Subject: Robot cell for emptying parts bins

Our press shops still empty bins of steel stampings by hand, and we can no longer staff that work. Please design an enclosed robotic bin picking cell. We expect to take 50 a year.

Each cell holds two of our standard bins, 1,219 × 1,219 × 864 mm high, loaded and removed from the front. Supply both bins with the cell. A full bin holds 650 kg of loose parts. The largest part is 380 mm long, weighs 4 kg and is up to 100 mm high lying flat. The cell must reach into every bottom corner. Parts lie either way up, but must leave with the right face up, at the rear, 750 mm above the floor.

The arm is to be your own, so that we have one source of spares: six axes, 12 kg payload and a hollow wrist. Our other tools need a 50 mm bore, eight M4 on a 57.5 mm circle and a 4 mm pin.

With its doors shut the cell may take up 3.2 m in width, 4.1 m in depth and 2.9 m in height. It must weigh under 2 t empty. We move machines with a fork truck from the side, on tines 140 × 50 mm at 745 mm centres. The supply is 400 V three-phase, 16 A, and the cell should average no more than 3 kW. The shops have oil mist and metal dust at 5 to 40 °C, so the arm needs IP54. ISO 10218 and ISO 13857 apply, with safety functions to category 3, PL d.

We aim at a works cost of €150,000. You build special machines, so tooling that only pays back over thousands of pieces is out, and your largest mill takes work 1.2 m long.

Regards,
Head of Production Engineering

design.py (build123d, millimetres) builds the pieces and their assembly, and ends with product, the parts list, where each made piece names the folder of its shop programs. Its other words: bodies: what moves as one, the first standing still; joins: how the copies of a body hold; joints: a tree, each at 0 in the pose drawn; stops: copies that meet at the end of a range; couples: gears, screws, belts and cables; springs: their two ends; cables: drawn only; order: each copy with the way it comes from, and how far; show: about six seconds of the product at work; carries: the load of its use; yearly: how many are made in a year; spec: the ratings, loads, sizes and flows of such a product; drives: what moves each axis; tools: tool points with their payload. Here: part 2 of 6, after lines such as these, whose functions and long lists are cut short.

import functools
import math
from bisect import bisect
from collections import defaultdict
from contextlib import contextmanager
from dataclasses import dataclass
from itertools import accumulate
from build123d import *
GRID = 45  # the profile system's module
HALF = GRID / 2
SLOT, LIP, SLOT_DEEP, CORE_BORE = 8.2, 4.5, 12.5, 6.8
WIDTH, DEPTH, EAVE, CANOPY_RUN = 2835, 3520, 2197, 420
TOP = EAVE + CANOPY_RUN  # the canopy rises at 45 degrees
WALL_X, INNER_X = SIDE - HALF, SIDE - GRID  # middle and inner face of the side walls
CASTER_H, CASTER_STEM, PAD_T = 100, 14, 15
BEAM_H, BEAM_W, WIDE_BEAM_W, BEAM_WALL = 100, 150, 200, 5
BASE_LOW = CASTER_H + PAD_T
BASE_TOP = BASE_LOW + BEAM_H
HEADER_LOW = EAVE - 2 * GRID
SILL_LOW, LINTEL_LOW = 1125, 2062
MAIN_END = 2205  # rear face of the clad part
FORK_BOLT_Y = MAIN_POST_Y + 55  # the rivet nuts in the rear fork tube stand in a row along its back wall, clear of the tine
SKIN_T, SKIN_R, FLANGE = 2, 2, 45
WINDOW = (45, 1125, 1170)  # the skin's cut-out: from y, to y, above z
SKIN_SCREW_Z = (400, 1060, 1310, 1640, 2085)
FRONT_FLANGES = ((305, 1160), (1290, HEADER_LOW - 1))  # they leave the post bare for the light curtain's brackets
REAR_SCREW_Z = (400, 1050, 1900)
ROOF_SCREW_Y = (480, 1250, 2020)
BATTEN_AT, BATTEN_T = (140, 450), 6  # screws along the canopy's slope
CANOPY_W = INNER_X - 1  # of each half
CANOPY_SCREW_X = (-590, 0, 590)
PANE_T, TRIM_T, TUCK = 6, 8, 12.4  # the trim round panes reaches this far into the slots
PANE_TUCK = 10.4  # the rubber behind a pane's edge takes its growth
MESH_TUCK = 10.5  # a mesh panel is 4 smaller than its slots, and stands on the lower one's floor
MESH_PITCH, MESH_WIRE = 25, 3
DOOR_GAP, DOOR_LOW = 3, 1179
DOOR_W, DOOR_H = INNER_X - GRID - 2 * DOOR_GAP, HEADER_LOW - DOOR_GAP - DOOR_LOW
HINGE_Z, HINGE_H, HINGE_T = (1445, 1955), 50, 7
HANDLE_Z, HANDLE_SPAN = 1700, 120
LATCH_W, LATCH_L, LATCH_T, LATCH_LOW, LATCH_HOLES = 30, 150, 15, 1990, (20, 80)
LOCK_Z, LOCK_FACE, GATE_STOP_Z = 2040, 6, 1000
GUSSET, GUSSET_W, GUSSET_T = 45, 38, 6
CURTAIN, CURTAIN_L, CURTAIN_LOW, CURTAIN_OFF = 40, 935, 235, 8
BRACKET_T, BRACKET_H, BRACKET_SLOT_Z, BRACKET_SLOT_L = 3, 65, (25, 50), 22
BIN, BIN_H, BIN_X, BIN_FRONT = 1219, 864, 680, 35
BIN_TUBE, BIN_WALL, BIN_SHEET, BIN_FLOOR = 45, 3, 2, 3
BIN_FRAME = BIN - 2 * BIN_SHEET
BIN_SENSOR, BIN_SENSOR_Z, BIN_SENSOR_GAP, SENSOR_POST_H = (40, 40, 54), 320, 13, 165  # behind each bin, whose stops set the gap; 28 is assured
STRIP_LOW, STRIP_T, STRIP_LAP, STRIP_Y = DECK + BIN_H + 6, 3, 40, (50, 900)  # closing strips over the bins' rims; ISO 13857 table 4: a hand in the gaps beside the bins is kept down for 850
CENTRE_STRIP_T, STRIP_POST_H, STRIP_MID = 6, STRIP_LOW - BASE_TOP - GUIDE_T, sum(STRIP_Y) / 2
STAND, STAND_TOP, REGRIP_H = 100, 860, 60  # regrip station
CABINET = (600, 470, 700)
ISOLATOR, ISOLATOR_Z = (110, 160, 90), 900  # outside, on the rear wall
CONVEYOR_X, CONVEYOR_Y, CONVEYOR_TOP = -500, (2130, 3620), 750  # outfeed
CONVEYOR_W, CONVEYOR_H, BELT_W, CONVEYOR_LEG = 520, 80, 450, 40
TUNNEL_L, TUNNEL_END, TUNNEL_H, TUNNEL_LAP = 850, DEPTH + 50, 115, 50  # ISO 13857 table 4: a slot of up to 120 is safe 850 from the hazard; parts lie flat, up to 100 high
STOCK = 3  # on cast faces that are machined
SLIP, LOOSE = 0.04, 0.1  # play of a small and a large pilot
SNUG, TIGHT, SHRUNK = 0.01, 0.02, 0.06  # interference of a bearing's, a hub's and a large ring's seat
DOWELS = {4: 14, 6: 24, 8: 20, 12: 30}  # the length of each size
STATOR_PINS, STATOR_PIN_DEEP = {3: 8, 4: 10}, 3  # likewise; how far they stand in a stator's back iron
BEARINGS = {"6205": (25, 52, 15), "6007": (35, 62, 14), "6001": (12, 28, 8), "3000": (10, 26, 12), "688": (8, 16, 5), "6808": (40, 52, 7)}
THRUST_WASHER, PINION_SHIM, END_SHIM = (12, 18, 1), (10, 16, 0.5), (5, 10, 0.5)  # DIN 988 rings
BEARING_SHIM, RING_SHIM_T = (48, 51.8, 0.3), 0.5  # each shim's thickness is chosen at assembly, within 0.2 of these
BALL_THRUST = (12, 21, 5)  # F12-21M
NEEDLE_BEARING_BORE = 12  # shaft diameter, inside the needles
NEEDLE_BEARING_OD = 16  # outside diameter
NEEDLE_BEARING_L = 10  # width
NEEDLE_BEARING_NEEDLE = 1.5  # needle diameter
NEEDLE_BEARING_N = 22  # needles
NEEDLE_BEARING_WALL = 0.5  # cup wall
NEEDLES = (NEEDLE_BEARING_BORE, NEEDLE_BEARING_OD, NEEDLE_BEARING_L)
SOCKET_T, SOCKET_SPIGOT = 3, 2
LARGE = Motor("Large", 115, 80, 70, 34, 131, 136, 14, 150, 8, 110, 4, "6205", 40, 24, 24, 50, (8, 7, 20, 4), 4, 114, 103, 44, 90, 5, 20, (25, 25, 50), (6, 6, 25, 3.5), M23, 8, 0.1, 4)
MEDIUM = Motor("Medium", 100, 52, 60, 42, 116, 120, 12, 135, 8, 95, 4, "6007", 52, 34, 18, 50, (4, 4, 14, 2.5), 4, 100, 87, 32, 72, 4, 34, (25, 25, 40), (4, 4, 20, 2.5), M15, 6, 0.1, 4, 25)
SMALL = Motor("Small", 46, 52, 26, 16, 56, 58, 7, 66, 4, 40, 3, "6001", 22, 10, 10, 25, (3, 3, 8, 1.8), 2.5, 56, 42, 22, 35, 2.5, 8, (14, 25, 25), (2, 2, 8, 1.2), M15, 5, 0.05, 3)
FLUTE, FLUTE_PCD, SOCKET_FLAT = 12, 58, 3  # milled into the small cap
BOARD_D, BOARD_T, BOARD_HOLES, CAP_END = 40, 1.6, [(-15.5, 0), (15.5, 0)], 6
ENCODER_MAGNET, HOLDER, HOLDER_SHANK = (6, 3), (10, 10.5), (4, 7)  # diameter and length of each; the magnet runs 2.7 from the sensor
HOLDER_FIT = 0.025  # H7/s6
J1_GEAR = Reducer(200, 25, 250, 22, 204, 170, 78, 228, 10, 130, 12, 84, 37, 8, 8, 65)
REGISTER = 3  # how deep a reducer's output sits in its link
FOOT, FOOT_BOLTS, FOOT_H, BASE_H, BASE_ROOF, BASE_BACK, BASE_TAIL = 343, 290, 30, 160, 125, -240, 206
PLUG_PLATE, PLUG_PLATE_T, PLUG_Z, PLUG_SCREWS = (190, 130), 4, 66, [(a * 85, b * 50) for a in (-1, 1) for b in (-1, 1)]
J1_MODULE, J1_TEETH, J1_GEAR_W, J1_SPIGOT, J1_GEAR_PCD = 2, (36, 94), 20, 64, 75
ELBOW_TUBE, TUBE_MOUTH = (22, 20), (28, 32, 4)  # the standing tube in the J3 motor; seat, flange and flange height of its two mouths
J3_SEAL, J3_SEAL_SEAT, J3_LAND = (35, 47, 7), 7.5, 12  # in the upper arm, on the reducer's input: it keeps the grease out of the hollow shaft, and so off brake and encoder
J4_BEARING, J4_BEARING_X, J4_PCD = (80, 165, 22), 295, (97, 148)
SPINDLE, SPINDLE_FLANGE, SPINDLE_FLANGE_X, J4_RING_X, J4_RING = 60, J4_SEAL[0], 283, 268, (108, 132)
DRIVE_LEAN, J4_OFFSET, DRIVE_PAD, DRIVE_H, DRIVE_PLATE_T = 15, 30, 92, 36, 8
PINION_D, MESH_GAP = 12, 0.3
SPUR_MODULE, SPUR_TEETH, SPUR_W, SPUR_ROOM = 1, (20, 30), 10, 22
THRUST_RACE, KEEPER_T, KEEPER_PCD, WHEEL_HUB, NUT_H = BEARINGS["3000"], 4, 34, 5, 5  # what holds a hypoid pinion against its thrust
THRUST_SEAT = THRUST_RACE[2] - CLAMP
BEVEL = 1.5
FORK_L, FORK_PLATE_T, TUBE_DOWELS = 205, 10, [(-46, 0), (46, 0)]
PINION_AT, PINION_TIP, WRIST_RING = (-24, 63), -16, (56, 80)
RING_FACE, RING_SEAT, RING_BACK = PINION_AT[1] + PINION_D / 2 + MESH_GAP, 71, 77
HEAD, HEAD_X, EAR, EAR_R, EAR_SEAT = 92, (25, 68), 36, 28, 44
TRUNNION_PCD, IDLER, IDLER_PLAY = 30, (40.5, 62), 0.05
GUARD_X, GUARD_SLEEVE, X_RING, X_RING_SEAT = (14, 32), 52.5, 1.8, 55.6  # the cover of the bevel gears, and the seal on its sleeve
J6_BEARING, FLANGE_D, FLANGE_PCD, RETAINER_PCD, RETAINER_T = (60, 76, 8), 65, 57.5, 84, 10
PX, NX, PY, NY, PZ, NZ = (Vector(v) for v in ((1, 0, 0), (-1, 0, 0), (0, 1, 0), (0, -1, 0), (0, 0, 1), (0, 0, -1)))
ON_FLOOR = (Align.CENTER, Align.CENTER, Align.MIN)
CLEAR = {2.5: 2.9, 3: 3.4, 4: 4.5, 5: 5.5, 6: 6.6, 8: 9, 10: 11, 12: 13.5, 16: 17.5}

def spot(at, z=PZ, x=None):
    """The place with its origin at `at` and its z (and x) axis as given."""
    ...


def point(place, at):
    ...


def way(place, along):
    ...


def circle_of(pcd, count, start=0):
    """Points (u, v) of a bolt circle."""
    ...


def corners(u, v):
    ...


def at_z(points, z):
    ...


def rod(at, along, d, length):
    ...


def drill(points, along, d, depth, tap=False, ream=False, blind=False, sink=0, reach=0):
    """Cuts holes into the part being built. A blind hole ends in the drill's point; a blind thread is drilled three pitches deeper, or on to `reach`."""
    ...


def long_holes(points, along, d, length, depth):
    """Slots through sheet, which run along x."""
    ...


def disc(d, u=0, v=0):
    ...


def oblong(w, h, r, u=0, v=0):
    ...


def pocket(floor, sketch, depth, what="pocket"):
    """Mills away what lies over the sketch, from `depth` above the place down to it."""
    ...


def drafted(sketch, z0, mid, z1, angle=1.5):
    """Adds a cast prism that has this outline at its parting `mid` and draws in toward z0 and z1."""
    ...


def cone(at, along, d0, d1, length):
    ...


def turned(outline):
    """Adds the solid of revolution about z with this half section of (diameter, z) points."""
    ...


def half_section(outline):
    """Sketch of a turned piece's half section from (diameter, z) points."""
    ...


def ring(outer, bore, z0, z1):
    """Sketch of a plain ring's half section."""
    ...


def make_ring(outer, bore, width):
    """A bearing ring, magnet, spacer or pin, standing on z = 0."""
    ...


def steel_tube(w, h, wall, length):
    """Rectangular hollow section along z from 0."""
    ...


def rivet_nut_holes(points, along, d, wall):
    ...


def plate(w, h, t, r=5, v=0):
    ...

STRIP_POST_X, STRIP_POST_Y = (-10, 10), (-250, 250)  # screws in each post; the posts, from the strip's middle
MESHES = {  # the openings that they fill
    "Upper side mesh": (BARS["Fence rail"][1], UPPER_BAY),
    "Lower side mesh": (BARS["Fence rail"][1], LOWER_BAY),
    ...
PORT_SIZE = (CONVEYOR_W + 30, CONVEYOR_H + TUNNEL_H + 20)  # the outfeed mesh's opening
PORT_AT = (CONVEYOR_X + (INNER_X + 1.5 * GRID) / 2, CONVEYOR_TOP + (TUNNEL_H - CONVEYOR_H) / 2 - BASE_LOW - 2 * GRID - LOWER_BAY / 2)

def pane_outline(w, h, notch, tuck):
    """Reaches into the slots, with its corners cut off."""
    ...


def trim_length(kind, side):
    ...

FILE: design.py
def make_pane_trim(kind, side):
    """Rubber U-section along x, from the opening's edge (y = 0) into the slot; its lips grip the pane."""
    with BuildPart() as trim:
        with BuildSketch(Plane.YZ):
            Rectangle(TUCK, TRIM_T, align=(Align.MIN, Align.CENTER))
            Rectangle(2 * PANE_TUCK, PANE_T - 0.4, mode=Mode.SUBTRACT)
        extrude(amount=trim_length(kind, side) / 2, both=True)
    return trim.part


def make_mesh(name):
    """Welded wire mesh in two layers, with an edge trim that fills the slots."""
    w, h = MESHES[name]
    spaced = lambda span: [(k - (span - 10) // MESH_PITCH / 2) * MESH_PITCH for k in range(int((span - 10) // MESH_PITCH) + 1)]
    with BuildPart() as trim:
        extrude(Pos(0, MESH_TUCK - SLOT_DEEP) * pane_outline(w, h, 3, MESH_TUCK), TRIM_T / 2, both=True)
        Box(w - 4, h - 4, 2 * TRIM_T, mode=Mode.SUBTRACT)
    upright, level = Box(MESH_WIRE, h, MESH_WIRE), Box(w, MESH_WIRE, MESH_WIRE)
    lap = MESH_WIRE / 2 - 0.1
    wires = [*(Pos(x, 0, lap) * upright for x in spaced(w)), *(Pos(0, y, -lap) * level for y in spaced(h))]
    if name == "Outfeed mesh":
        opening, cut, rim = (Pos(PORT_AT) * Box(PORT_SIZE[0] + more, PORT_SIZE[1] + more, TRIM_T) for more in (0, 20, 24))
        wires = [rim - opening, *(length for wire in wires for length in (wire - cut).solids())]
    return Compound([trim.part, *wires])


# ---------------------------------------------------------------- skins and canopy
def folded(path, t, r):
    """Section of a sheet whose inner face follows the path, which turns left at each fold."""
    points = [Vector(*p) for p in path]
    outs = [Vector((b - a).Y, -(b - a).X).normalized() for a, b in zip(points, points[1:])]
    outer = [p + (m + n) * (t / (1 + m.dot(n))) for p, m, n in zip(points, [outs[0], *outs], [*outs, outs[-1]])]
    with BuildSketch() as section:
        Polygon(*[(p.X, p.Y) for p in outer + points[::-1]], align=None)
        for line, radius in ((points, r), (outer, r + t)):
            fillet([v for v in section.vertices() if any((Vector(v) - p).length < 1e-4 for p in line[1:-1])], radius)
    return section.sketch


def skin_flange(a, b, hand, inset=(0, 0)):
    """A flange folded inward along the edge a to b of a side skin, whose outline runs anticlockwise in (y, z); the skin's inner face is x = 0."""
    a, b = Vector(0, *a), Vector(0, *b)
    run = (b - a).normalized()
    out, inward = Vector(0, run.Z, -run.Y), Vector(-hand, 0, 0)
    frame = Plane(origin=a + run * inset[0], x_dir=out, z_dir=out.cross(inward))
    return extrude(frame * folded([(-10, 0), (0, 0), (0, FLANGE)], SKIN_T, SKIN_R), (b - a).length - sum(inset), dir=run)


SKIN_Z = (BASE_TOP + 1, HEADER_LOW - 1)


def lower_skin_face():
    """The flat of the lower skin, between its folds."""
    (low, high), (y0, y1, sill) = SKIN_Z, WINDOW
    return [(SKIN_R, low), (MAIN_END - SKIN_R, low), (MAIN_END - SKIN_R, high), (y1, high), (y1, sill), (y0, sill), (y0, high), (SKIN_R, high)]


def make_lower_skin(hand):
    low, high = SKIN_Z
    with BuildPart() as skin:
        with BuildSketch(Plane.YZ):
            Polygon(*lower_skin_face(), align=None)
        extrude(amount=hand * SKIN_T)
        for start, end in FRONT_FLANGES:
            skin_flange((0, end), (0, start), hand)
        skin_flange((MAIN_END, low), (MAIN_END, high), hand)
        front = SKIN_SCREW_Z + tuple(z + dz for z in HINGE_Z for dz in HINGE_HOLES)
        drill([(-hand * HALF, -SKIN_T, z) for z in front], PY, CLEAR[6], SKIN_T)
        drill([(-hand * HALF, MAIN_END + SKIN_T, z) for z in REAR_SCREW_Z], NY, CLEAR[6], SKIN_T)
    return skin.part


SLOPE = Vector(0, 1, 1).normalized()
SLOPE_OUT = Vector(0, -1, 1).normalized()
GABLE = [(0, HEADER_LOW), (MAIN_END, HEADER_LOW), (MAIN_END, TOP), (CANOPY_RUN, TOP), (0, EAVE)]
GABLE_INSET = {1: (0, 4), 2: (4, 2), 3: (2, 2), 4: (2, 0)}  # flanges stop short of the corners
FASCIA_SCREW_Z = HEADER_LOW + HALF


def gable_face():
    """The flat of the upper skin, between its folds."""
    lean = SKIN_R * math.tan(math.radians(22.5))
    return [(SKIN_R, HEADER_LOW), (MAIN_END - SKIN_R, HEADER_LOW), (MAIN_END - SKIN_R, TOP - SKIN_R), (CANOPY_RUN + lean, TOP - SKIN_R), (SKIN_R, EAVE - lean)]


def on_slope(x, s, lift=0):
    return Vector(x, 0, EAVE) + SLOPE * s + SLOPE_OUT * lift


def make_upper_skin(hand):
    with BuildPart() as skin:
        with BuildSketch(Plane.YZ):
            Polygon(*gable_face(), align=None)
        extrude(amount=hand * SKIN_T)
        for k, inset in GABLE_INSET.items():
            skin_flange(GABLE[k], GABLE[(k + 1) % 5], hand, inset)
        x = -hand * HALF
        drill([(x, MAIN_END + SKIN_T, HEADER_LOW + 2 * GRID)], NY, CLEAR[6], SKIN_T)
        drill([(x, y, TOP + SKIN_T) for y in ROOF_SCREW_Y], NZ, CLEAR[6], SKIN_T)
        drill([on_slope(x, s, SKIN_T) for s in BATTEN_AT], -SLOPE_OUT, CLEAR[6], SKIN_T)
    return skin.part


CANOPY_PATH = [(CANOPY_RUN + FLANGE, TOP), (CANOPY_RUN, TOP), (0, EAVE), (0, HEADER_LOW)]
CANOPY_EDGE_X = INNER_X / 2 - HALF


def make_canopy():
    """One half: fascia, slope and top flange."""
    with BuildPart() as canopy:
        extrude(Plane.YZ * folded(CANOPY_PATH, SKIN_T, SKIN_R), CANOPY_W / 2, both=True)
        drill([(x, -SKIN_T, FASCIA_SCREW_Z) for x in CANOPY_SCREW_X], PY, CLEAR[6], SKIN_T)
        drill([(x, CANOPY_RUN + HALF, TOP + SKIN_T) for x in CANOPY_SCREW_X], NZ, CLEAR[6], SKIN_T)
        drill([on_slope(a * CANOPY_EDGE_X, s, SKIN_T) for s in BATTEN_AT for a in (-1, 1)], -SLOPE_OUT, CLEAR[6], SKIN_T)
    return canopy.part


BATTEN_HOLES = corners(GRID, BATTEN_AT[1] - BATTEN_AT[0])


def make_batten():
    with BuildPart() as batten:  # backs a seam of the canopy
        plate(80, 400, BATTEN_T)
        drill(at_z(BATTEN_HOLES, BATTEN_T), NZ, 6, BATTEN_T, tap=True)
    return batten.part


# ---------------------------------------------------------------- door fittings and guards
HINGE_HOLES = (-13, 13)
HINGE_ARM = HALF + DOOR_GAP / 2  # from the pin to the screws
GUSSET_HOLE = 26


GUSSET_SECTION = [(0, 0), (GUSSET, 0), (GUSSET, GUSSET_T), (GUSSET_T, GUSSET), (0, GUSSET)]


def make_gusset():
    """Corner bracket milled from bar: two legs on x = 0 and y = 0 between two cheeks."""
    with BuildPart() as gusset:
        with BuildSketch():
            Polygon(*GUSSET_SECTION, align=None)
        extrude(amount=GUSSET_W / 2, both=True)
        pocket(spot((0, GUSSET_T, 0), PY, PX), oblong(2 * GUSSET, GUSSET_W - 8, 5.5, GUSSET_T + GUSSET), GUSSET - GUSSET_T)
        drill([(GUSSET_HOLE, 0, 0)], PY, CLEAR[6], GUSSET_T)
        drill([(0, GUSSET_HOLE, 0)], PX, CLEAR[6], GUSSET_T)
    return gusset.part


def make_hinge_leaf(fixed):
    """Die-cast profile hinge: pin along y at z = HINGE_T, leaves on z = 0; the fixed one lies toward +x and carries the pin."""
    hand = 1 if fixed else -1
    with BuildPart() as leaf:
        with Locations((hand * (GRID + 7.5) / 2, 0, HINGE_T / 2)):
            Box(GRID - 7.5, HINGE_H, HINGE_T)
        for y, length in ((-18.75, 12.5), (18.75, 12.5)) if fixed else ((0, 24.8),):
            with Locations(Pos(0, y, HINGE_T) * Rot(90, 0, 0)):
                Cylinder(HINGE_T - 0.2, length)
            with Locations((hand * 5, y, HINGE_T / 2 + 0.1)):
                Box(10, length, HINGE_T - 0.2)
        with Locations(Pos(0, 0, HINGE_T) * Rot(90, 0, 0)):
            Cylinder(3 if fixed else 3.05, HINGE_H - 2, mode=Mode.ADD if fixed else Mode.SUBTRACT)
        drill([(hand * HINGE_ARM, y, HINGE_T) for y in HINGE_HOLES], NZ, CLEAR[6], HINGE_T)
    return leaf.part


def make_handle():
    """Moulded bridge handle along y on z = 0; its screws lie in wells."""
    with BuildPart() as handle:
        with BuildSketch(Plane.YZ):
            with Locations((0, 0)):
                RectangleRounded(HANDLE_SPAN + 20, 84, 18)
                RectangleRounded(HANDLE_SPAN - 20, 60, 10, mode=Mode.SUBTRACT)
            Rectangle(200, 50, align=(Align.CENTER, Align.MAX), mode=Mode.SUBTRACT)
        extrude(amount=11, both=True)
        feet = [(0, a * HANDLE_SPAN / 2) for a in (-1, 1)]
        drill(at_z(feet, 45), NZ, 11.5, 39)
        drill(at_z(feet, 6), NZ, CLEAR[6], 6)
    return handle.part


def make_door_latch():
    """Stop bar on the door's stile; its top shuts against the fascia."""
    with BuildPart() as latch:
        plate(LATCH_W, LATCH_L, LATCH_T, 3, LATCH_L / 2)
        drill([(0, y, LATCH_T) for y in LATCH_HOLES], NZ, CLEAR[6], LATCH_T)
    return latch.part


GATE_LATCH_HOLES = [(22, -24), (22, 24)]


def make_gate_latch():
    with BuildPart() as latch:
        plate(80, 80, LATCH_T, 3)
        drill(at_z(GATE_LATCH_HOLES, LATCH_T), NZ, CLEAR[6], LATCH_T)
    return latch.part


def flanged_box(w, h, t, holes):
    """Housing of a bought device on z = 0, with a 6 mm mounting plate that reaches out to its screws."""
    Box(w, h, t, align=ON_FLOOR)
    Box(max(w, 2 * max(abs(u) for u, v in holes) + 20), max(h, 2 * max(abs(v) for u, v in holes) + 20), 6, align=ON_FLOOR)
    drill(at_z(holes, 6), NZ, CLEAR[6], 6)


SWITCH_HOLES, HEAD_HOLES, LAMP_HOLES = [(0, -45), (0, 45)], [(-200, 0), (200, 0)], [(-415, 0), (415, 0)]
SCREEN_HOLES, STOP_HOLES, CAMERA_HOLES = [(0, -120), (0, 120)], [(0, -46), (0, 46)], [(-35, 0), (35, 0)]


LOCK_REACH = GRID + DOOR_GAP  # from the post's slot to the stile's


def make_guard_lock():
    """On a post; its magnet reaches over the door's stile, toward +x."""
    with BuildPart() as lock:
        flanged_box(40, 68, 36, SWITCH_HOLES)
        with Locations((LOCK_REACH - 5, 0, LOCK_FACE)):
            Box(50, 68, 36 - LOCK_FACE, align=ON_FLOOR)
    return lock.part


def make_armature(thick):
    with BuildPart() as armature:
        plate(36, 110, thick, 3)
        drill(at_z(SWITCH_HOLES, 0), PZ, CLEAR[6], thick)
    return armature.part


def make_bin_sensor():
    with BuildPart() as sensor:
        flanged_box(*BIN_SENSOR, SWITCH_HOLES)
    return sensor.part


def make_light_curtain():
    with BuildPart() as stick:
        plate(CURTAIN, CURTAIN, CURTAIN_L, 4)
        drill([(0, 0, 0)], PZ, 6, 12, tap=True)
        drill([(0, 0, CURTAIN_L)], NZ, 6, 12, tap=True)
    return stick.part


CURTAIN_Y = CURTAIN_OFF + CURTAIN / 2  # from the post's face to the stick's middle
CURTAIN_PATH = [(BRACKET_T, BRACKET_H), (BRACKET_T, BRACKET_T), (CURTAIN_OFF + CURTAIN, BRACKET_T)]


def make_curtain_bracket():
    with BuildPart() as bracket:
        extrude(Plane.YZ * folded(CURTAIN_PATH, BRACKET_T, BRACKET_T), CURTAIN / 2, both=True)
        long_holes([(0, 0, z) for z in BRACKET_SLOT_Z], PY, CLEAR[6], BRACKET_SLOT_L, BRACKET_T)  # for lining the sticks up
        drill([(0, CURTAIN_Y, 0)], PZ, CLEAR[6], BRACKET_T)
    return bracket.part


CENTRE_STRIP_HOLES = [(u, v) for u in STRIP_POST_X for v in STRIP_POST_Y]
SIDE_STRIP_HOLES, DOOR_STRIP_HOLES = [(-350, 0), (0, 0), (350, 0)], [(-560, 0), (0, 0), (560, 0)]
SIDE_STRIP_FOLD = STRIP_LOW + STRIP_T - SILL_LOW - HALF  # from its screws down to the shelf's upper face
SIDE_STRIP_PATH = [(SIDE_STRIP_FOLD, INNER_X - BIN_X - BIN / 2 + STRIP_LAP), (SIDE_STRIP_FOLD, STRIP_T), (15, STRIP_T)]


def make_centre_strip():
    """Roofs the gap between the bins and laps their rims."""
    with BuildPart() as strip:
        plate(2 * (BIN_X - BIN / 2 + STRIP_LAP), STRIP_Y[1] - STRIP_Y[0], CENTRE_STRIP_T)
        drill(at_z(CENTRE_STRIP_HOLES, CENTRE_STRIP_T), NZ, CLEAR[6], CENTRE_STRIP_T)
    return strip.part


def make_side_strip():
    """Screwed to the sill (z = 0); its shelf roofs the gap at a bin's outer side."""
    with BuildPart() as strip:
        extrude(Plane.YZ * folded(SIDE_STRIP_PATH, STRIP_T, STRIP_T), (STRIP_Y[1] - STRIP_Y[0]) / 2, both=True)
        drill(at_z(SIDE_STRIP_HOLES, STRIP_T), NZ, CLEAR[6], STRIP_T)
    return strip.part


def make_door_strip():
    """Hangs from the back of the door's lower rail, over the bin's front rim."""
    low, top = STRIP_LOW - DOOR_LOW - HALF, 15
    with BuildPart() as strip:
        plate(DOOR_W - 4, top - low, STRIP_T, 3, (low + top) / 2)
        drill(at_z(DOOR_STRIP_HOLES, STRIP_T), NZ, CLEAR[6], STRIP_T)
    return strip.part


# ---------------------------------------------------------------- vision and controls
def make_stereo_head():
    with BuildPart() as head:
        flanged_box(370, 44, 60, HEAD_HOLES)
        with Locations((-150, 0, 60), (150, 0, 60)):
            Cylinder(20, 30, align=ON_FLOOR)
    return head.part


def make_lamp():
    with BuildPart() as lamp:
        flanged_box(800, 40, 28, LAMP_HOLES)
    return lamp.part


def make_pose_camera():
    with BuildPart() as camera:
        flanged_box(44, 44, 60, CAMERA_HOLES)
        with Locations((0, 0, 60)):
            Cylinder(16, 35, align=ON_FLOOR)
    return camera.part


def make_screen():
    with BuildPart() as screen:
        flanged_box(130, 215, 40, SCREEN_HOLES)
        with Locations((0, 0, 40)):
            Box(110, 185, 2, mode=Mode.SUBTRACT)
    return screen.part


def make_stop_button():
    with BuildPart() as stop:
        flanged_box(68, 68, 53, STOP_HOLES)
        revolve(half_section([(0, 53), (29.5, 53), (29.5, 73), (40, 75), (40, 88), (30, 92), (0, 92)]), Axis.Z)
    return stop.part


CABINET_HOLES = corners(90, CABINET[1] + 30)


def make_cabinet():
    w, d, h = CABINET
    with BuildPart() as cabinet:
        Box(w, d, h, align=ON_FLOOR)
        Box(BEAM_W - 20, d + 60, 6, align=ON_FLOOR)
        with Locations((0, d / 2, h / 2 + 20)):
            Box(w - 20, 30, h - 60)  # its door
        drill(at_z(CABINET_HOLES, 6), NZ, CLEAR[8], 6)
    return cabinet.part


ISOLATOR_HOLES = [(0, -95), (0, 95)]


def make_isolator():
    """The cell's lockable main switch: it is worked and locked out before the gate is opened."""
    with BuildPart() as isolator:
        flanged_box(*ISOLATOR, ISOLATOR_HOLES)
        with Locations((0, 0, ISOLATOR[2])):
            Cylinder(32, 12, align=ON_FLOOR)
            Box(14, 64, 32, align=ON_FLOOR)
    return isolator.part


# ---------------------------------------------------------------- outfeed
LEG_X, LEG_Y = 180, (CONVEYOR_Y[0] + 40, DEPTH - GRID - 6 - CONVEYOR_LEG / 2)
CONVEYOR_BOLTS, KERB_HOLES = [(CONVEYOR_X + u, FORK_BOLT_Y) for u in (-110, 110)], corners(220, GRID)
TUNNEL_Y, TUNNEL_SCREW_Z = TUNNEL_END - TUNNEL_L / 2, CONVEYOR_TOP - TUNNEL_LAP + 15
TUNNEL_SCREWS = {s: [(CONVEYOR_X + s * CONVEYOR_W / 2, TUNNEL_Y + v, TUNNEL_SCREW_Z) for v in (-300, 0, 300)] for s in (-1, 1)}
TUNNEL_DEEP = SKIN_T + TUNNEL_H + TUNNEL_LAP
DRUM_D, DRUM_AXLE, DRUM_L = CONVEYOR_H - 6, 20, BELT_W + 4
DRUMS = {name: spot((CONVEYOR_X + DRUM_L / 2, y, CONVEYOR_TOP - CONVEYOR_H / 2), NX) for name, y in (("conveyor", CONVEYOR_Y[0] + CONVEYOR_H / 2), ("conveyor idler", CONVEYOR_Y[1] - CONVEYOR_H / 2))}


def make_conveyor_frame():
    """Two side rails on two stands: the front one is bolted on the base, the rear one to the kerb."""
    (y0, y1), low, rail = CONVEYOR_Y, CONVEYOR_TOP - CONVEYOR_H, (CONVEYOR_W - DRUM_L) / 2
    with BuildPart() as frame:
        with Locations(*[(CONVEYOR_X + s * (CONVEYOR_W - rail) / 2, (y0 + y1) / 2, low) for s in (-1, 1)]):
            Box(rail, y1 - y0, CONVEYOR_H + 10, align=ON_FLOOR)
        add([rod(point(place, (0, 0, -5)), NX, DRUM_AXLE, DRUM_L + 10) for place in DRUMS.values()])
        for y, foot in zip(LEG_Y, (BASE_TOP, BASE_LOW)):
            with Locations((CONVEYOR_X, y, low - CONVEYOR_LEG)):
                Box(CONVEYOR_W, CONVEYOR_LEG, CONVEYOR_LEG, align=ON_FLOOR)
            with Locations(*[(CONVEYOR_X + s * LEG_X, y, foot) for s in (-1, 1)]):
                Box(CONVEYOR_LEG, CONVEYOR_LEG, low - 1 - foot, align=ON_FLOOR)
        with Locations((CONVEYOR_X, LEG_Y[0], BASE_TOP)):
            Box(2 * LEG_X + CONVEYOR_LEG, 70, 6, align=ON_FLOOR)
        with Locations((CONVEYOR_X, DEPTH - GRID - 3, BASE_LOW)):
            Box(2 * LEG_X + CONVEYOR_LEG, 6, 2 * GRID, align=ON_FLOOR)
        drill(at_z(CONVEYOR_BOLTS, BASE_TOP), PZ, CLEAR[8], 6)
        drill([(CONVEYOR_X + u, DEPTH - GRID, BASE_LOW + GRID + v) for u, v in KERB_HOLES], NY, CLEAR[6], 6)
        for s, holes in TUNNEL_SCREWS.items():
            drill(holes, PX * -s, 6, 15, tap=True)
    return frame.part


def make_conveyor_drum():
    """The shell that turns on a standing axle; the front one has the motor inside."""
    with BuildPart() as drum:
        revolve(ring(DRUM_D, DRUM_AXLE + LOOSE, LOOSE, DRUM_L - LOOSE), Axis.Z)
    return drum.part


def make_conveyor_belt():
    y0, y1 = CONVEYOR_Y
    with BuildPart() as loop:
        with BuildSketch(Plane.YZ.offset(CONVEYOR_X)):
            with Locations(((y0 + y1) / 2, CONVEYOR_TOP - CONVEYOR_H / 2)):
                SlotOverall(y1 - y0 - 2, CONVEYOR_H - 2)
                SlotOverall(y1 - y0 - 6, DRUM_D, mode=Mode.SUBTRACT)
        extrude(amount=BELT_W / 2, both=True)
    return loop.part


def make_tunnel():
    """Guard over the conveyor; its roof lies on z = 0."""
    half = CONVEYOR_W / 2
    with BuildPart() as tunnel:
        extrude(Plane.XZ * folded([(-half, TUNNEL_DEEP), (-half, SKIN_T), (half, SKIN_T), (half, TUNNEL_DEEP)], SKIN_T, SKIN_R), TUNNEL_L / 2, both=True)
        for s, holes in TUNNEL_SCREWS.items():
            drill([(s * half, y - TUNNEL_Y, CONVEYOR_TOP + TUNNEL_H + SKIN_T - z) for x, y, z in holes], PX * s, CLEAR[6], SKIN_T)
    return tunnel.part


# ---------------------------------------------------------------- regrip station
ACTUATOR_HOLES, ACTUATOR_PCD, ACTUATOR_FACE = corners(100, 120), 40, 75
PADDLE_T, PADDLE_W, PADDLE_RISE, PADDLE_MAGNET = 5, 70, 45, 60
PADDLE_PATH = [(PADDLE_MAGNET + 35, PADDLE_RISE), (PADDLE_T, PADDLE_RISE), (PADDLE_T, -32)]


def make_stand():
    with BuildPart() as stand:
        steel_tube(STAND, STAND, BEAM_WALL, STAND_TOP - PAD_T - BASE_TOP)
    return stand.part


def make_stand_plate():
    with BuildPart() as top:
        plate(130, 150, PAD_T, 10)
        Cylinder(12, 3 * PAD_T, mode=Mode.SUBTRACT)
        drill(at_z(ACTUATOR_HOLES, PAD_T), NZ, 6, PAD_T, tap=True)
    return top.part


def make_actuator_case():
    """Servo rotary actuator on its foot; the output turns about x, REGRIP_H above it."""
    with BuildPart() as case:
        plate(125, 140, 10)
        with Locations((0, 0, 10)):
            Box(120, 60, 30, align=ON_FLOOR)
        add(rod((-90, 0, REGRIP_H), PX, 90, 155))
        add(rod((50, 0, REGRIP_H), PX, 56.1, 20), mode=Mode.SUBTRACT)
        drill(at_z(ACTUATOR_HOLES, 10), NZ, CLEAR[6], 10)
    return case.part


def make_actuator_output():
    with BuildPart() as output:
        add(rod((50.05, 0, REGRIP_H), PX, 56, ACTUATOR_FACE - 50.05))
        drill([(ACTUATOR_FACE, u, REGRIP_H + v) for u, v in circle_of(ACTUATOR_PCD, 4, 45)], NX, 6, 14, tap=True)
    return output.part


def make_regrip_paddle():
    """Folded arm on the actuator's output (x = 0); it carries the holding magnet."""
    with BuildPart() as paddle:
        extrude(Plane.XZ * folded(PADDLE_PATH, PADDLE_T, PADDLE_T), PADDLE_W / 2, both=True)
        drill([(0, u, v) for u, v in circle_of(ACTUATOR_PCD, 4, 45)], PX, CLEAR[6], PADDLE_T)
        drill([(PADDLE_MAGNET, 0, PADDLE_RISE)], PZ, 8, PADDLE_T)  # the magnet's lead
        drill([(PADDLE_MAGNET + u, v, PADDLE_RISE) for u, v in MAGNET_SCREWS], PZ, 5, PADDLE_T)
    return paddle.part


MAGNET_D, MAGNET_H, MAGNET_SCREWS, SHOE_SCREWS = 60, 45, circle_of(36, 4, 45), [(-16, 0), (16, 0)]


def make_magnet():
    """Electropermanent magnet for parts of up to 4 kg: four M4 round the lead in its back (z = 0), pole faces on top."""
    with BuildPart() as magnet:
        revolve(half_section([(0, 0), (MAGNET_D - 4, 0), (MAGNET_D, 2), (MAGNET_D, MAGNET_H), (0, MAGNET_H)]), Axis.Z)
        drill(at_z(MAGNET_SCREWS, 0), PZ, 4, 10, tap=True)
        drill(at_z(SHOE_SCREWS, MAGNET_H), NZ, 5, 10, tap=True)
    return magnet.part


# ---------------------------------------------------------------- bins
BIN_SPAN = BIN_FRAME - 2 * BIN_TUBE
BIN_EDGE_SCREWS = (-(BIN_FRAME / 2 - 1.5 * BIN_TUBE), 0, BIN_FRAME / 2 - 1.5 * BIN_TUBE)
BIN_POST_SCREWS = (1.5 * BIN_TUBE, BIN_H / 2, BIN_H - 1.5 * BIN_TUBE)
BIN_CORNER = (BIN_FRAME - BIN_TUBE) / 2
BIN_PANEL_HOLES = [(u, z) for u in BIN_EDGE_SCREWS for z in (BIN_TUBE / 2, BIN_H - BIN_TUBE / 2)] + [(a * BIN_CORNER, z) for a in (-1, 1) for z in BIN_POST_SCREWS]


def make_bin_post():
    with BuildPart() as post:
        steel_tube(BIN_TUBE, BIN_TUBE, BIN_WALL, BIN_H)
        rivet_nut_holes([(0, -BIN_TUBE / 2, z) for z in BIN_POST_SCREWS], PY, 6, BIN_WALL)
        rivet_nut_holes([(-BIN_TUBE / 2, 0, z) for z in BIN_POST_SCREWS], PX, 6, BIN_WALL)
    return post.part


def make_bin_bar():
    with BuildPart() as bar:
        steel_tube(BIN_TUBE, BIN_TUBE, BIN_WALL, BIN_SPAN)
        rivet_nut_holes([(0, -BIN_TUBE / 2, BIN_SPAN / 2 + u) for u in BIN_EDGE_SCREWS], PY, 6, BIN_WALL)
    return bar.part


def make_bin_panel():
    with BuildPart() as panel:
        plate(BIN_FRAME, BIN_H, BIN_SHEET, 2, BIN_H / 2)
        drill(at_z(BIN_PANEL_HOLES, BIN_SHEET), NZ, CLEAR[6], BIN_SHEET)
    return panel.part


def make_bin_floor():
    with BuildPart() as floor:
        with BuildSketch():
            Rectangle(BIN_FRAME - 30, BIN_FRAME - 30)
            with Locations(*corners(2 * BIN_CORNER, 2 * BIN_CORNER)):
                Rectangle(BIN_TUBE + 12, BIN_TUBE + 12, mode=Mode.SUBTRACT)
        extrude(amount=BIN_FLOOR)
    return floor.part


# ---------------------------------------------------------------- bearings, seals, keys and gears
def make_race(size, outer):
    bore, outside, width = size
    split = bore + (0.42 if size == THRUST_RACE else 0.32) * (outside - bore)
    seat, far, edge = (outside, split + 0.6, -0.6) if outer else (bore, split, 0.6)
    with BuildPart() as race:
        revolve(half_section([(far, 0), (seat + edge, 0), (seat, 0.3), (seat, width - 0.3), (seat + edge, width), (far, width)]), Axis.Z)
        if size in (BEARINGS["6007"], BEARINGS["6808"]):
            play = 0.03 * outer
            revolve(ring(bore + 0.75 * (outside - bore) + 2 * play, split - 0.2, width / 4 - play, 3 * width / 4 + play), Axis.Z, mode=Mode.SUBTRACT if outer else Mode.ADD)
    return race.part


def make_needle_bearing_cup():
    with BuildPart() as cup:
        Cylinder(NEEDLE_BEARING_OD / 2, NEEDLE_BEARING_L)
        fillet(cup.edges().filter_by(GeomType.CIRCLE), 0.8 * NEEDLE_BEARING_WALL)  # drawn and rolled over
        Cylinder(NEEDLE_BEARING_OD / 2 - NEEDLE_BEARING_WALL, NEEDLE_BEARING_L - 2 * NEEDLE_BEARING_WALL, mode=Mode.SUBTRACT)
        Cylinder(NEEDLE_BEARING_BORE / 2 + 0.2 * NEEDLE_BEARING_NEEDLE, NEEDLE_BEARING_L, mode=Mode.SUBTRACT)  # the lips keep the cage in
    return Pos(0, 0, NEEDLE_BEARING_L / 2) * cup.part


def make_needle_bearing_needles():
    middle, room = (NEEDLE_BEARING_BORE + NEEDLE_BEARING_NEEDLE) / 2, NEEDLE_BEARING_L - 2 * NEEDLE_BEARING_WALL
    with BuildPart() as needles:
        Cylinder(middle + 0.25 * NEEDLE_BEARING_NEEDLE, room - 0.2)  # the cage
        Cylinder(middle - 0.2 * NEEDLE_BEARING_NEEDLE, room, mode=Mode.SUBTRACT)
        with PolarLocations(middle, NEEDLE_BEARING_N):
            Cylinder(NEEDLE_BEARING_NEEDLE / 2 - 0.01, room - 0.4 * NEEDLE_BEARING_NEEDLE - 0.6)
    return Pos(0, 0, NEEDLE_BEARING_L / 2) * needles.part


def make_shim(size):
    bore, outside, thick = size
    return make_ring(outside, bore + SLIP, thick)


def make_ball_thrust(turning):
    """The shaft's washer with the balls, or the housing's washer above them."""
    bore, outside, high = BALL_THRUST
    with BuildPart() as washer:
        revolve(ring(outside - 0.2, bore + SNUG, 0, high - 1.55) if turning else ring(outside, bore + 0.2, high - 1.5, high), Axis.Z)
    return washer.part


def make_wave_washer(m):
    """Three waves, at its working height."""
    outside, bore, strip, high = m.wave
    rim = lambda d: Edge.make_spline([(u, v, (high - strip) / 2 * (1 + math.cos(3 * math.atan2(v, u)))) for u, v in circle_of(d, 36)], periodic=True)
    with BuildPart() as washer:
        extrude(Face.make_surface_from_curves(rim(bore), rim(outside)), strip, dir=PZ)
    return washer.part


def make_lock_nut():
    with BuildPart() as nut:  # ISO 4035 M10 x 0.75
        with BuildSketch():
            RegularPolygon(8, 6, major_radius=False)
            Circle(5, mode=Mode.SUBTRACT)
        extrude(amount=NUT_H)
    return nut.part


def make_end_washer(size, screw):
    d, thick = size
    with BuildPart() as washer:
        Cylinder(d / 2, thick, align=ON_FLOOR)
        drill([(0, 0, thick)], NZ, CLEAR[screw], thick, sink=round(2.24 * screw, 1))
    return washer.part


KEEPER_HOLES = circle_of(KEEPER_PCD, 3, 60)


def make_keeper():
    """Clamps the outer ring of a hypoid pinion's thrust bearing."""
    with BuildPart() as keeper:
        with BuildSketch() as outline:
            Circle(15)
            with Locations(*KEEPER_HOLES):
                Circle(4.5)
            fillet([v for v in outline.vertices() if abs(math.hypot(v.X, v.Y) - 15) < 1e-4], 2)
            Circle(10.5, mode=Mode.SUBTRACT)
        extrude(amount=KEEPER_T)
        drill(at_z(KEEPER_HOLES, KEEPER_T), NZ, CLEAR[3], KEEPER_T, sink=6.7)
    return keeper.part


def make_seal(shaft, outside, width):
    """Lip seal as fitted: the squeeze of its rim and lip is left out."""
    with BuildPart() as seal:
        revolve(half_section([(shaft, 0), (outside, 0), (outside, width), (outside - 3, width), (outside - 3, 2), (shaft + 3, 2), (shaft + 2, width - 1), (shaft, width - 2)]), Axis.Z)
    return seal.part


def make_key(w, h, length, depth):
    with BuildPart() as key:  # DIN 6885 A; a drive fit in its P9 keyway, drawn at the nominal size
        extrude(oblong(length, w, w / 2), h, dir=PZ)
    return key.part


def key_place(d, z, key):
    """Floor of a keyway on the +x side of a shaft along z."""
    return spot((d / 2 - key[3], 0, z), PX, PZ)


def shaft_keyway(d, z, key):
    pocket(key_place(d, z, key), oblong(key[2], key[0], key[0] / 2), key[3], "keyway")


def keyway_top(d, key):
    return d / 2 - key[3] + key[1] + 0.2


def hub_keyway(d, key, z0, z1):
    add(Solid.make_box(keyway_top(d, key), key[0], z1 - z0, Plane((0, -key[0] / 2, z0))), mode=Mode.SUBTRACT)


def backlash(module):
    return 0.08 * module


def tooth_gaps(module, teeth):
    """Sketch of the ring that is cut away round an involute gear (20 degrees) with a tooth on +x."""
    pitch, angle = module * teeth / 2, math.radians(20)
    base, root, tip = pitch * math.cos(angle), pitch - 1.25 * module, pitch + module
    involute = lambda r: math.tan(a := math.acos(min(base / r, 1))) - a
    half = lambda r: (math.pi * module / 2 - backlash(module)) / (2 * pitch) + involute(pitch) - involute(r)
    radii = [root + (tip + 0.2 - root) * k / 4 for k in range(5)]
    flank = lambda middle, hand: [(r * math.cos(middle + hand * half(r)), r * math.sin(middle + hand * half(r))) for r in radii]
    with BuildSketch() as gaps:
        Circle(tip + 2)
        Polygon(*[p for k in range(teeth) for p in flank(2 * math.pi * k / teeth, -1) + flank(2 * math.pi * k / teeth, 1)[::-1]], align=None, mode=Mode.SUBTRACT)
    return gaps.sketch

def spur_gear(module, teeth, width, bore, hub=None):
    """Gear from z = 0, with a hub (diameter, length) below it."""
    tip = module * (teeth + 2)
    below = [(bore, -hub[1]), (hub[0], -hub[1]), (hub[0], 0)] if hub else [(bore, 0)]
    turned([*below, (tip - module, 0), (tip, module / 2), (tip, width - module / 2), (tip - module, width), (bore + 0.8, width), (bore, width - 0.4)])
    extrude(tooth_gaps(module, teeth), width, dir=PZ, mode=Mode.SUBTRACT)


def make_turret_pinion():
    with BuildPart() as pinion:
        spur_gear(J1_MODULE, J1_TEETH[0], LARGE.nose_l, LARGE.nose)
        hub_keyway(LARGE.nose, LARGE.key, 0, LARGE.nose_l)
    return pinion.part


def make_centre_gear():
    with BuildPart() as gear:
        spur_gear(J1_MODULE, J1_TEETH[1], J1_GEAR_W, J1_SPIGOT)
        drill(at_z(circle_of(J1_GEAR_PCD, 6), J1_GEAR_W), NZ, CLEAR[5], J1_GEAR_W)
    return gear.part


def make_spur_pinion():
    with BuildPart() as pinion:
        spur_gear(SPUR_MODULE, SPUR_TEETH[0], SPUR_W, SMALL.nose)
        hub_keyway(SMALL.nose, SMALL.key, 0, SPUR_W)
    return pinion.part


def make_spur_wheel():
    with BuildPart() as wheel:
        spur_gear(SPUR_MODULE, SPUR_TEETH[1], SPUR_W, SMALL.nose, (16, WHEEL_HUB))
        hub_keyway(SMALL.nose, SMALL.key, -WHEEL_HUB, SPUR_W)
    return wheel.part


# ---------------------------------------------------------------- servo motors
def make_motor_housing(m):
    corner, bore, seat = m.pcd + 2.5 * m.bolt, m.stator - m.shrink, m.race - SNUG
    with BuildPart() as housing:
        turned([(m.seal + 1, -m.pilot_h), (m.pilot - LOOSE - 1, -m.pilot_h), (m.pilot - LOOSE, 0.5 - m.pilot_h), (m.pilot - LOOSE, 0), (corner, 0), (corner, m.flange_t), (m.body, m.flange_t), (m.body, m.end),
                (bore + 0.6, m.end), (bore, m.end - 0.3), (bore, m.wall + 3), (bore - 6, m.wall + 3), (bore - 6, m.wall), (m.race + 1, m.wall), (seat, m.wall - 0.5), (seat, m.wall - m.race_w),
                (m.seal, m.wall - m.race_w), (m.seal, 0.5 - m.pilot_h)])
        for a, b in ((1, 0), (0, 1), (-1, 0), (0, -1)):  # the flange is milled square
            strip = oblong(*((22, corner) if a else (corner, 22)), 7, a * (m.flange / 2 + 11), b * (m.flange / 2 + 11))
            pocket(spot((0, 0, m.flange_t + 0.5), NZ), strip, m.flange_t + 0.5, "flange flat")
        drill(at_z(m.bolts, 0), PZ, CLEAR[m.bolt], m.flange_t)
        drill(at_z(m.ties, m.end), NZ, m.tie, 2.5 * m.tie + 2, tap=True, blind=True)
        drill([(m.body / 2, 0, m.pin_z)], NX, m.pin - SNUG, (m.body - m.stator) / 2 + 1, ream=True)  # under size, so that the pin stays in
    return housing.part


def make_motor_shaft(m):
    nose, journal, rear, back, shoulder = m.nose_seat, m.journal_seat, m.end - 4, m.tail_end, m.nose_l - m.nose_end
    tip = [(m.tail, back + 10.5), (m.tail - 1, back + 11), (m.bore, back + 11)] if m.bore else [(m.tail, back - 0.3), (m.tail - 0.6, back), (0, back)]
    with BuildPart() as shaft:
        turned([(m.bore, -m.nose_end), (m.nose - 1, -m.nose_end), (nose, 0.5 - m.nose_end), (nose, shoulder), (max(nose, m.journal - 1), shoulder), (journal, shoulder + 0.5), (journal, m.wall), (m.seat, m.wall), (m.seat, rear),
                (journal, rear), (journal, rear + m.race_w), (m.journal - 1, rear + m.race_w + 0.5), (m.tail, rear + m.race_w + 0.5), *tip])
        if m is LARGE:  # for the screw that draws its gear on
            drill([(0, 0, -m.nose_end)], PZ, 8, 15, tap=True, blind=True)
        if not m.bore:
            drill([(0, 0, back)], NZ, HOLDER_SHANK[0], HOLDER_SHANK[1] + 1.5, ream=True, blind=True)
        shaft_keyway(m.nose, m.key_z, m.key)
        shaft_keyway(m.tail, m.brake_key_z, m.brake_key)
    return shaft.part


def make_magnet_holder():
    """Pressed into the shaft's tail. The magnet is bonded in its pocket, on the axis and away from the steel."""
    (d, high), (shank, deep), (magnet, thick) = HOLDER, HOLDER_SHANK, ENCODER_MAGNET
    with BuildPart() as holder:
        turned([(0, -deep), (shank - 0.6, -deep), (shank + HOLDER_FIT, 0.4 - deep), (shank + HOLDER_FIT, 0), (d, 0), (d, high - 0.3), (d - 0.6, high),
                (magnet + 0.7, high), (magnet + LOOSE, high - 0.3), (magnet + LOOSE, high - thick), (0, high - thick)])
    return holder.part


def make_motor_shield(m):
    """The rear bearing slides in it, pressed by a wave washer."""
    spigot, front, seat, way_out = m.stator - m.shrink - LOOSE, m.end - 4, m.race + TIGHT, math.floor(m.wave[1] - 1)
    floor = front + m.race_w + m.wave[3]
    with BuildPart() as shield:
        turned([(m.race + 1, front), (spigot - 1, front), (spigot, front + 0.5), (spigot, m.end), (m.body, m.end), (m.body, m.shield), (way_out, m.shield), (way_out, floor), (seat, floor), (seat, front + 0.5)])
        drill(at_z(m.ties, m.shield), NZ, CLEAR[m.tie], m.race_w)
        drill(at_z(m.brake_screws, m.shield), NZ, m.brake_screw, m.race_w + 4, tap=True)
        drill([(0, m.lead_y, m.shield)], NZ, m.lead_hole, m.race_w + 4)
    return shield.part


LEAD_SLEEVES = {5: (3, 12), 6: (4, 14), 8: (6, 16)}  # for each hole: bore and length; three phases and the thermistor's pair pass it


def make_lead_sleeve(hole):
    bore, length = LEAD_SLEEVES[hole]
    return make_ring(hole + SLIP, bore, length)


def socket_place(m):
    """The flat that a motor's socket is screwed to; the plug lies along its x, where there is room for the lead to bend."""
    if m.fluted:
        return spot((0, m.cap / 2 - SOCKET_FLAT, m.board - 12), PY, NZ)
    around, r, aim = (90, 32.5, 125) if m.bore else (45, 35, 180)
    return Rot(0, 0, around) * Pos(r, 0, m.board + CAP_END) * Rot(0, 0, aim)


def make_motor_cap(m):
    inside, top, seat, c = m.cap - 2 * m.cap_wall, m.board + CAP_END, socket_place(m), m.socket
    rim = [] if m.fluted else [(m.body, m.cap_rim), (m.cap, m.cap_rim)]
    middle = [(TUBE_MOUTH[0], top), (TUBE_MOUTH[0], m.board)] if m.bore else [(0, top), (0, m.board)]
    with BuildPart() as cap:
        turned([(inside, m.shield), (m.body, m.shield), *rim, (m.cap, top - 1), (m.cap - 2, top), *middle, (inside, m.board)])
        if m.fluted:
            for u, v in circle_of(FLUTE_PCD, 4, 45):
                pocket(Pos(u, v, m.cap_rim), disc(FLUTE), top - m.cap_rim, "flute")
            pocket(seat, oblong(44, 44, 7, -7), SOCKET_FLAT, "flat of the socket")
        drill(at_z(m.ties, m.shield), PZ, CLEAR[m.tie], m.cap_rim - m.shield)
        drill(at_z(READER_HOLES if m.bore else BOARD_HOLES, top), NZ, 3, CAP_END, tap=True)
        drill([seat.position], way(seat, NZ), c.hole, CAP_END)
        drill([point(seat, hole) for hole in c.screws], way(seat, NZ), c.screw, CAP_END + 2, tap=True, blind=True)
    return cap.part


def make_motor_socket(c):
    """On its sealed flange; its keyed mouth opens toward +x."""
    barrel = [(0, 0), (c.thread - 1, 0), (c.thread - 1, c.mouth - c.engaged - 2), (c.thread, c.mouth - c.engaged - 2), (c.thread, c.mouth), (c.thread - 2, c.mouth), (c.thread - 2, c.mouth - c.engaged), (0, c.mouth - c.engaged)]
    with BuildPart() as socket:
        Cylinder(c.thread / 2, c.rise + c.thread / 2 + 2, align=ON_FLOOR)
        fillet(socket.edges().group_by(Axis.Z)[-1], 2)
        plate(c.flange, c.flange, SOCKET_T, 3)
        revolve(spot((0, 0, c.rise), PX) * half_section(barrel), Axis((0, 0, c.rise), PX))
        add(rod((0, 0, 0), NZ, c.hole - 2 * LOOSE, SOCKET_SPIGOT))
        drill(at_z(c.screws, 0), PZ, c.screw + 0.2, SOCKET_T)
    return socket.part


def make_motor_plug(c):
    """Coupling nut, body and the gland that grips the lead, from z = 0."""
    nut, grip = c.engaged + 8, c.plug_l - 12
    with BuildPart() as plug:
        revolve(half_section([(c.thread, 0), (c.plug, 0), (c.plug, nut), (c.plug - 2, nut), (c.plug - 2, grip), (c.plug - 1, grip), (c.plug - 1, c.plug_l - 3), (c.plug - 6, c.plug_l), (0, c.plug_l), (0, c.engaged), (c.thread, c.engaged)]), Axis.Z)
    return plug.part


def make_stator(m):
    with BuildPart() as stator:  # the stack, with the winding heads at both ends
        head = 0.16 * m.stack
        revolve(half_section([(m.rotor + 3, 0), (m.stator, 0), (m.stator, m.stack - head), (m.stator - 4, m.stack - head), (m.stator - 4, m.stack), (m.rotor + 3, m.stack), (m.rotor + 1, m.stack - head), (m.rotor + 1, head)]), Axis.Z)
        drill([(m.stator / 2, 0, m.stack // 2)], NX, m.pin + SLIP, STATOR_PIN_DEEP)
    return stator.part


def make_rotor(m):
    return make_ring(m.rotor, m.seat + SLIP, 0.7 * m.stack)


def make_brake(m):
    """Friction plate, and on three sleeves the coil, springs and armature."""
    with BuildPart() as brake:
        revolve(ring(m.brake, m.brake_hub + 1, 0, 1.5), Axis.Z)
        revolve(ring(m.brake, m.brake_hub + 1, 4.2, m.brake_l - m.brake_screw - 0.5), Axis.Z)
        revolve(ring(m.brake_pcd - 2 * m.brake_screw - 1, m.brake_hub + 1, 5, m.brake_l), Axis.Z)
        add([rod((u, v, 0), PZ, 1.8 * m.brake_screw, 5) for u, v in m.brake_screws])
        drill(at_z(m.brake_screws, 0), PZ, CLEAR[m.brake_screw], m.brake_l - m.brake_screw - 0.5)
        add(rod((0, m.brake / 2, 0), PZ, 0.2 * m.brake, m.brake_l), mode=Mode.SUBTRACT)  # way for the leads
    return brake.part


def make_brake_disc(m):
    """Slides on its key."""
    lining, length = m.brake_pcd - 1.8 * m.brake_screw - 1, m.brake_key[2] + 2
    with BuildPart() as lined:
        revolve(half_section([(m.tail + SLIP, 1.6), (lining, 1.6), (lining, 4.1), (m.brake_hub, 4.1), (m.brake_hub, length), (m.tail + SLIP, length)]), Axis.Z)
        hub_keyway(m.tail, m.brake_key, 0, length)
    return lined.part


def make_encoder_board():
    with BuildPart() as board:
        Cylinder(BOARD_D / 2, BOARD_T, align=ON_FLOOR)
        drill(at_z(BOARD_HOLES, 0), PZ, 3.2, BOARD_T)
    return board.part


READER_HOLES, CODE_RING = [(-12, -34), (12, -34)], 52


def make_code_ring():
    return make_ring(CODE_RING, MEDIUM.tail + SLIP, 5)


def make_ring_reader():
    with BuildPart() as reader:
        plate(34, 14, 8, 2, READER_HOLES[0][1])
        drill(at_z(READER_HOLES, 0), PZ, CLEAR[3], 8)
    return reader.part


# ---------------------------------------------------------------- reducers and gear sets
def make_reducer_case(r):
    top, length = r.pilot_l + r.flange_t, r.length - 2 * REGISTER
    with BuildPart() as case:
        revolve(half_section([(r.carrier + 0.2, 0), (r.pilot - 2, 0), (r.pilot - SLIP, 1), (r.pilot - SLIP, r.pilot_l), (r.flange, r.pilot_l), (r.flange, top), (r.body, top), (r.body, length), (r.carrier + 0.2, length)]), Axis.Z)
        drill(at_z(r.case_holes, r.pilot_l), PZ, CLEAR[r.case_screw], r.flange_t)
    return case.part


def make_reducer_output(r):
    with BuildPart() as carrier:
        revolve(half_section([(r.sleeve + 0.2, 2), (r.carrier - SLIP, 2), (r.carrier - SLIP, r.length - 1), (r.carrier - 2, r.length), (r.sleeve + 0.2, r.length)]), Axis.Z)
        drill(at_z(r.hub_holes, r.length), NZ, r.hub_screw, 2.2 * r.hub_screw, tap=True)
        drill([(r.dowel, 0, r.length)], NZ, 8, DOWELS[8] / 2)
        if r is J1_GEAR:  # the race of the input's own bearing
            revolve(ring(r.sleeve + 10.2, r.sleeve, 19.95, 30.05), Axis.Z, mode=Mode.SUBTRACT)
    return carrier.part


def make_j1_reducer_input():
    with BuildPart() as sleeve:
        revolve(half_section([(52, -13), (J1_SPIGOT - SLIP, -13), (J1_SPIGOT - SLIP, -8), (J1_GEAR.sleeve, -8), (J1_GEAR.sleeve, 60), (52, 60)]), Axis.Z)
        revolve(ring(J1_GEAR.sleeve + 10, J1_GEAR.sleeve, 20, 30), Axis.Z)
        drill(at_z(circle_of(J1_GEAR_PCD, 6), -8), PZ, 5, 14, tap=True)
    return sleeve.part


INPUT_TAIL = 38


def make_reducer_input(r, m):
    """The input shaft, which the motor's nose goes into; in the motor's coordinates."""
    mouth, end, bore = m.nose_l - m.nose_end, -m.nose_end - INPUT_TAIL, m.bore or CLEAR[8]
    tip = [(J3_SEAL[0], end), (J3_SEAL[0], end - J3_LAND + 2), (J3_SEAL[0] - 2, end - J3_LAND), (bore, end - J3_LAND)] if m.bore else [(bore, end)]  # a hollow one ends in a ground land for its seal
    with BuildPart() as sleeve:
        revolve(half_section([(m.nose, mouth), (r.sleeve, mouth), (r.sleeve, end), *tip, (bore, -m.nose_end), (m.nose, -m.nose_end)]), Axis.Z)
        hub_keyway(m.nose, m.key, -m.nose_end, mouth)
    return sleeve.part


# The hypoid and bevel sets are bought as lapped pairs; their teeth are drawn as plain bodies 0.3 apart
FRONT_RACE, J4_PINION_TIP = 33, 40  # from a hypoid pinion's tip to its needle bearing; from the J4 axis to the tip
J4_SHANK = DRIVE_PAD + DRIVE_H - SPUR_ROOM - THRUST_SEAT - J4_PINION_TIP
WRIST_SHANK = FORK_L - SPUR_ROOM - THRUST_SEAT + PINION_TIP
WHEEL_AT = THRUST_RACE[2] + WHEEL_HUB  # from the end of the shank
PINION_THREAD = (WHEEL_AT + SPUR_W - 0.5, WHEEL_AT + SPUR_W + NUT_H + 0.5)


def make_hypoid_pinion(shank):
    """Tip at z = 0; shim, thrust bearing, spur wheel and nut follow the shank."""
    shoulder, seat, (start, end) = shank - PINION_SHIM[2], 10 + SNUG, (shank + z for z in PINION_THREAD)
    with BuildPart() as pinion:
        revolve(half_section([(0, 0), (PINION_D - 2, 0), (PINION_D, 1), (PINION_D, shoulder), (seat, shoulder), (seat, start), (10, start), (10, end), (0, end)]), Axis.Z)
        shaft_keyway(10, shank + WHEEL_AT + SPUR_W / 2, SMALL.key)
    return pinion.part


def make_j4_hypoid_ring():
    inner, outer = J4_RING
    with BuildPart() as gear:
        revolve(half_section([(SPINDLE + SLIP, SPINDLE_FLANGE_X), (outer, SPINDLE_FLANGE_X), (outer, J4_RING_X), (inner, J4_RING_X), (inner, SPINDLE_FLANGE_X - 8), (SPINDLE + SLIP, SPINDLE_FLANGE_X - 8)]), Axis.Z)
        drill(at_z(circle_of(J4_PCD[0], 10, 18), SPINDLE_FLANGE_X), NZ, CLEAR[5], 8)
    return gear.part


def make_ring_shim():
    """Sets the J4 ring's distance from its pinion."""
    with BuildPart() as shim:
        revolve(ring(SPINDLE_FLANGE - 2, SPINDLE + 0.4, 0, RING_SHIM_T), Axis.Z)
        drill(at_z(circle_of(J4_PCD[0], 10, 18), 0), PZ, CLEAR[5], RING_SHIM_T)
    return shim.part


def wrist_ring(hub):
    inner, outer = WRIST_RING
    revolve(half_section([*hub, (inner, RING_SEAT), (inner, RING_FACE), (outer, RING_FACE), (outer, RING_BACK), (hub[0][0], RING_BACK)]), Axis.Z)


TRUNNION_HOLES, TRUNNION_DOWELS = circle_of(TRUNNION_PCD, 4, 45), circle_of(TRUNNION_PCD, 2, 90)
IDLER_D, IDLER_KEY, IDLER_KEY_Z = NEEDLES[0], (4, 4, 12, 2.5), RING_BACK - 7.5
IDLER_SHOULDERS = (IDLER[0] - BALL_THRUST[2], IDLER[1] + THRUST_WASHER[2] + IDLER_PLAY)  # both meshes push the shaft outward, onto the balls
IDLER_END = RING_BACK - END_SHIM[2]  # the shim sets how far the J6 ring is drawn on


def make_j5_hypoid_ring():
    with BuildPart() as gear:
        wrist_ring([(16 + SLIP, RING_SEAT)])
        drill(at_z(TRUNNION_HOLES, RING_BACK), NZ, CLEAR[4], RING_BACK - RING_SEAT)
        drill(at_z(TRUNNION_DOWELS, RING_BACK), NZ, 4, RING_BACK - RING_SEAT, ream=True)
    return gear.part


def make_j6_hypoid_ring():
    hub = IDLER_SHOULDERS[1]
    with BuildPart() as gear:
        wrist_ring([(IDLER_D - TIGHT, hub), (21, hub), (21, RING_SEAT)])
        hub_keyway(IDLER_D, IDLER_KEY, hub, RING_BACK)
    return gear.part


def make_bevel_pinion():
    back = IDLER_SHOULDERS[0]
    with BuildPart() as pinion:
        revolve(half_section([(0, 27), (54 / BEVEL, 27), (69 / BEVEL, 34.5), (69 / BEVEL, back), (IDLER_D, back), (IDLER_D, IDLER_END), (0, IDLER_END)]), Axis.Z)
        shaft_keyway(IDLER_D, IDLER_KEY_Z, IDLER_KEY)
        drill([(0, 0, IDLER_END)], NZ, 4, 9, tap=True, blind=True)
    return pinion.part


def make_bevel_ring():
    bore, seat, mouth = J6_BEARING[0] - SHRUNK, HEAD_X[1] - J6_BEARING[2], GUARD_SLEEVE + 0.5
    with BuildPart() as gear:
        revolve(half_section([(mouth, 27 / BEVEL + 0.5), (54, 27 / BEVEL + 0.5), (70, 35 / BEVEL + 0.5), (70, 32), (65, 34), (65, seat), (bore, seat), (bore, 30), (X_RING_SEAT, 30), (X_RING_SEAT, 27), (mouth, 27)]), Axis.Z)
    return gear.part


def make_x_ring():
    """Between the bevel ring and the guard's sleeve; its section is drawn round."""
    with BuildPart() as seal:
        Torus((GUARD_SLEEVE + X_RING_SEAT) / 4, X_RING / 2)
    return seal.part


# ---------------------------------------------------------------- base and turret
def core_print(outline, parting):
    """What a core reaches below the casting, to stand in the sand."""
    return extrude(Pos(0, 0, parting) * outline, 25, dir=NZ, taper=5)


@functools.cache
def base_blank():
    low = -STOCK
    with BuildPart() as blank:
        drafted(oblong(FOOT, FOOT, 30), low, low, FOOT_H - 3, 2)
        add(cone((0, 0, low), PZ, 284, 274, BASE_H - 5 - low))
        fillet(blank.edges().filter_by(GeomType.CIRCLE).filter_by(lambda e: e.radius > 100 and e.center().Z > 0), 6)
        add(cone((0, 0, BASE_H - 6), PZ, 200, 196, 6 + STOCK))
        fillet(blank.edges().filter_by(lambda e: 600 < e.length < 640 and e.center().Z < BASE_H), 3)
        drafted(oblong(BASE_TAIL, 160, 12, 0, BASE_BACK + 74.5), low, low, BASE_H - 18)
        add([cone((u, v, FOOT_H - 4), PZ, 40, 38, 4 + STOCK) for u, v in corners(FOOT_BOLTS, FOOT_BOLTS)])
    return blank.part


@functools.cache
def base_room():
    low, tail = -STOCK, oblong(180, 150, 12, 0, BASE_BACK + 87)
    with BuildPart() as room:
        add(cone((0, 0, low), PZ, 248, 238, BASE_ROOF + 6 - low))
        fillet(room.edges().group_by(Axis.Z)[-1], 6)
        extrude(Pos(0, 0, low) * tail, BASE_H - 34 - low, dir=PZ, taper=2)
        add(cone((0, 0, BASE_ROOF + 7), NZ, 166, 160, 7 + STOCK), mode=Mode.SUBTRACT)
        window = oblong(150, 70, 8, 0, BASE_BACK - 5)
        extrude(Pos(0, 0, low) * window, 116, dir=PZ, taper=1.5)
        for outline in (disc(248), tail, window):
            core_print(outline, low)
    return room.part


TOOLING = 6  # holes by which a casting is screwed to the machine's table
BASE_TOOLING = at_z(circle_of(216, 4), BASE_H - 5)
PLUG_FACE = spot((0, BASE_BACK, PLUG_Z), NY, PX)
BATTERY_FACE, BATTERY_HOLES = Pos(BASE_TAIL / 2, BASE_BACK + 42, -STOCK) * Rot(0, -1.5, 0) * spot((0, 0, 88), PX, PY), [(0, -33), (0, 33)]  # on the tail's side, which leans by its draft
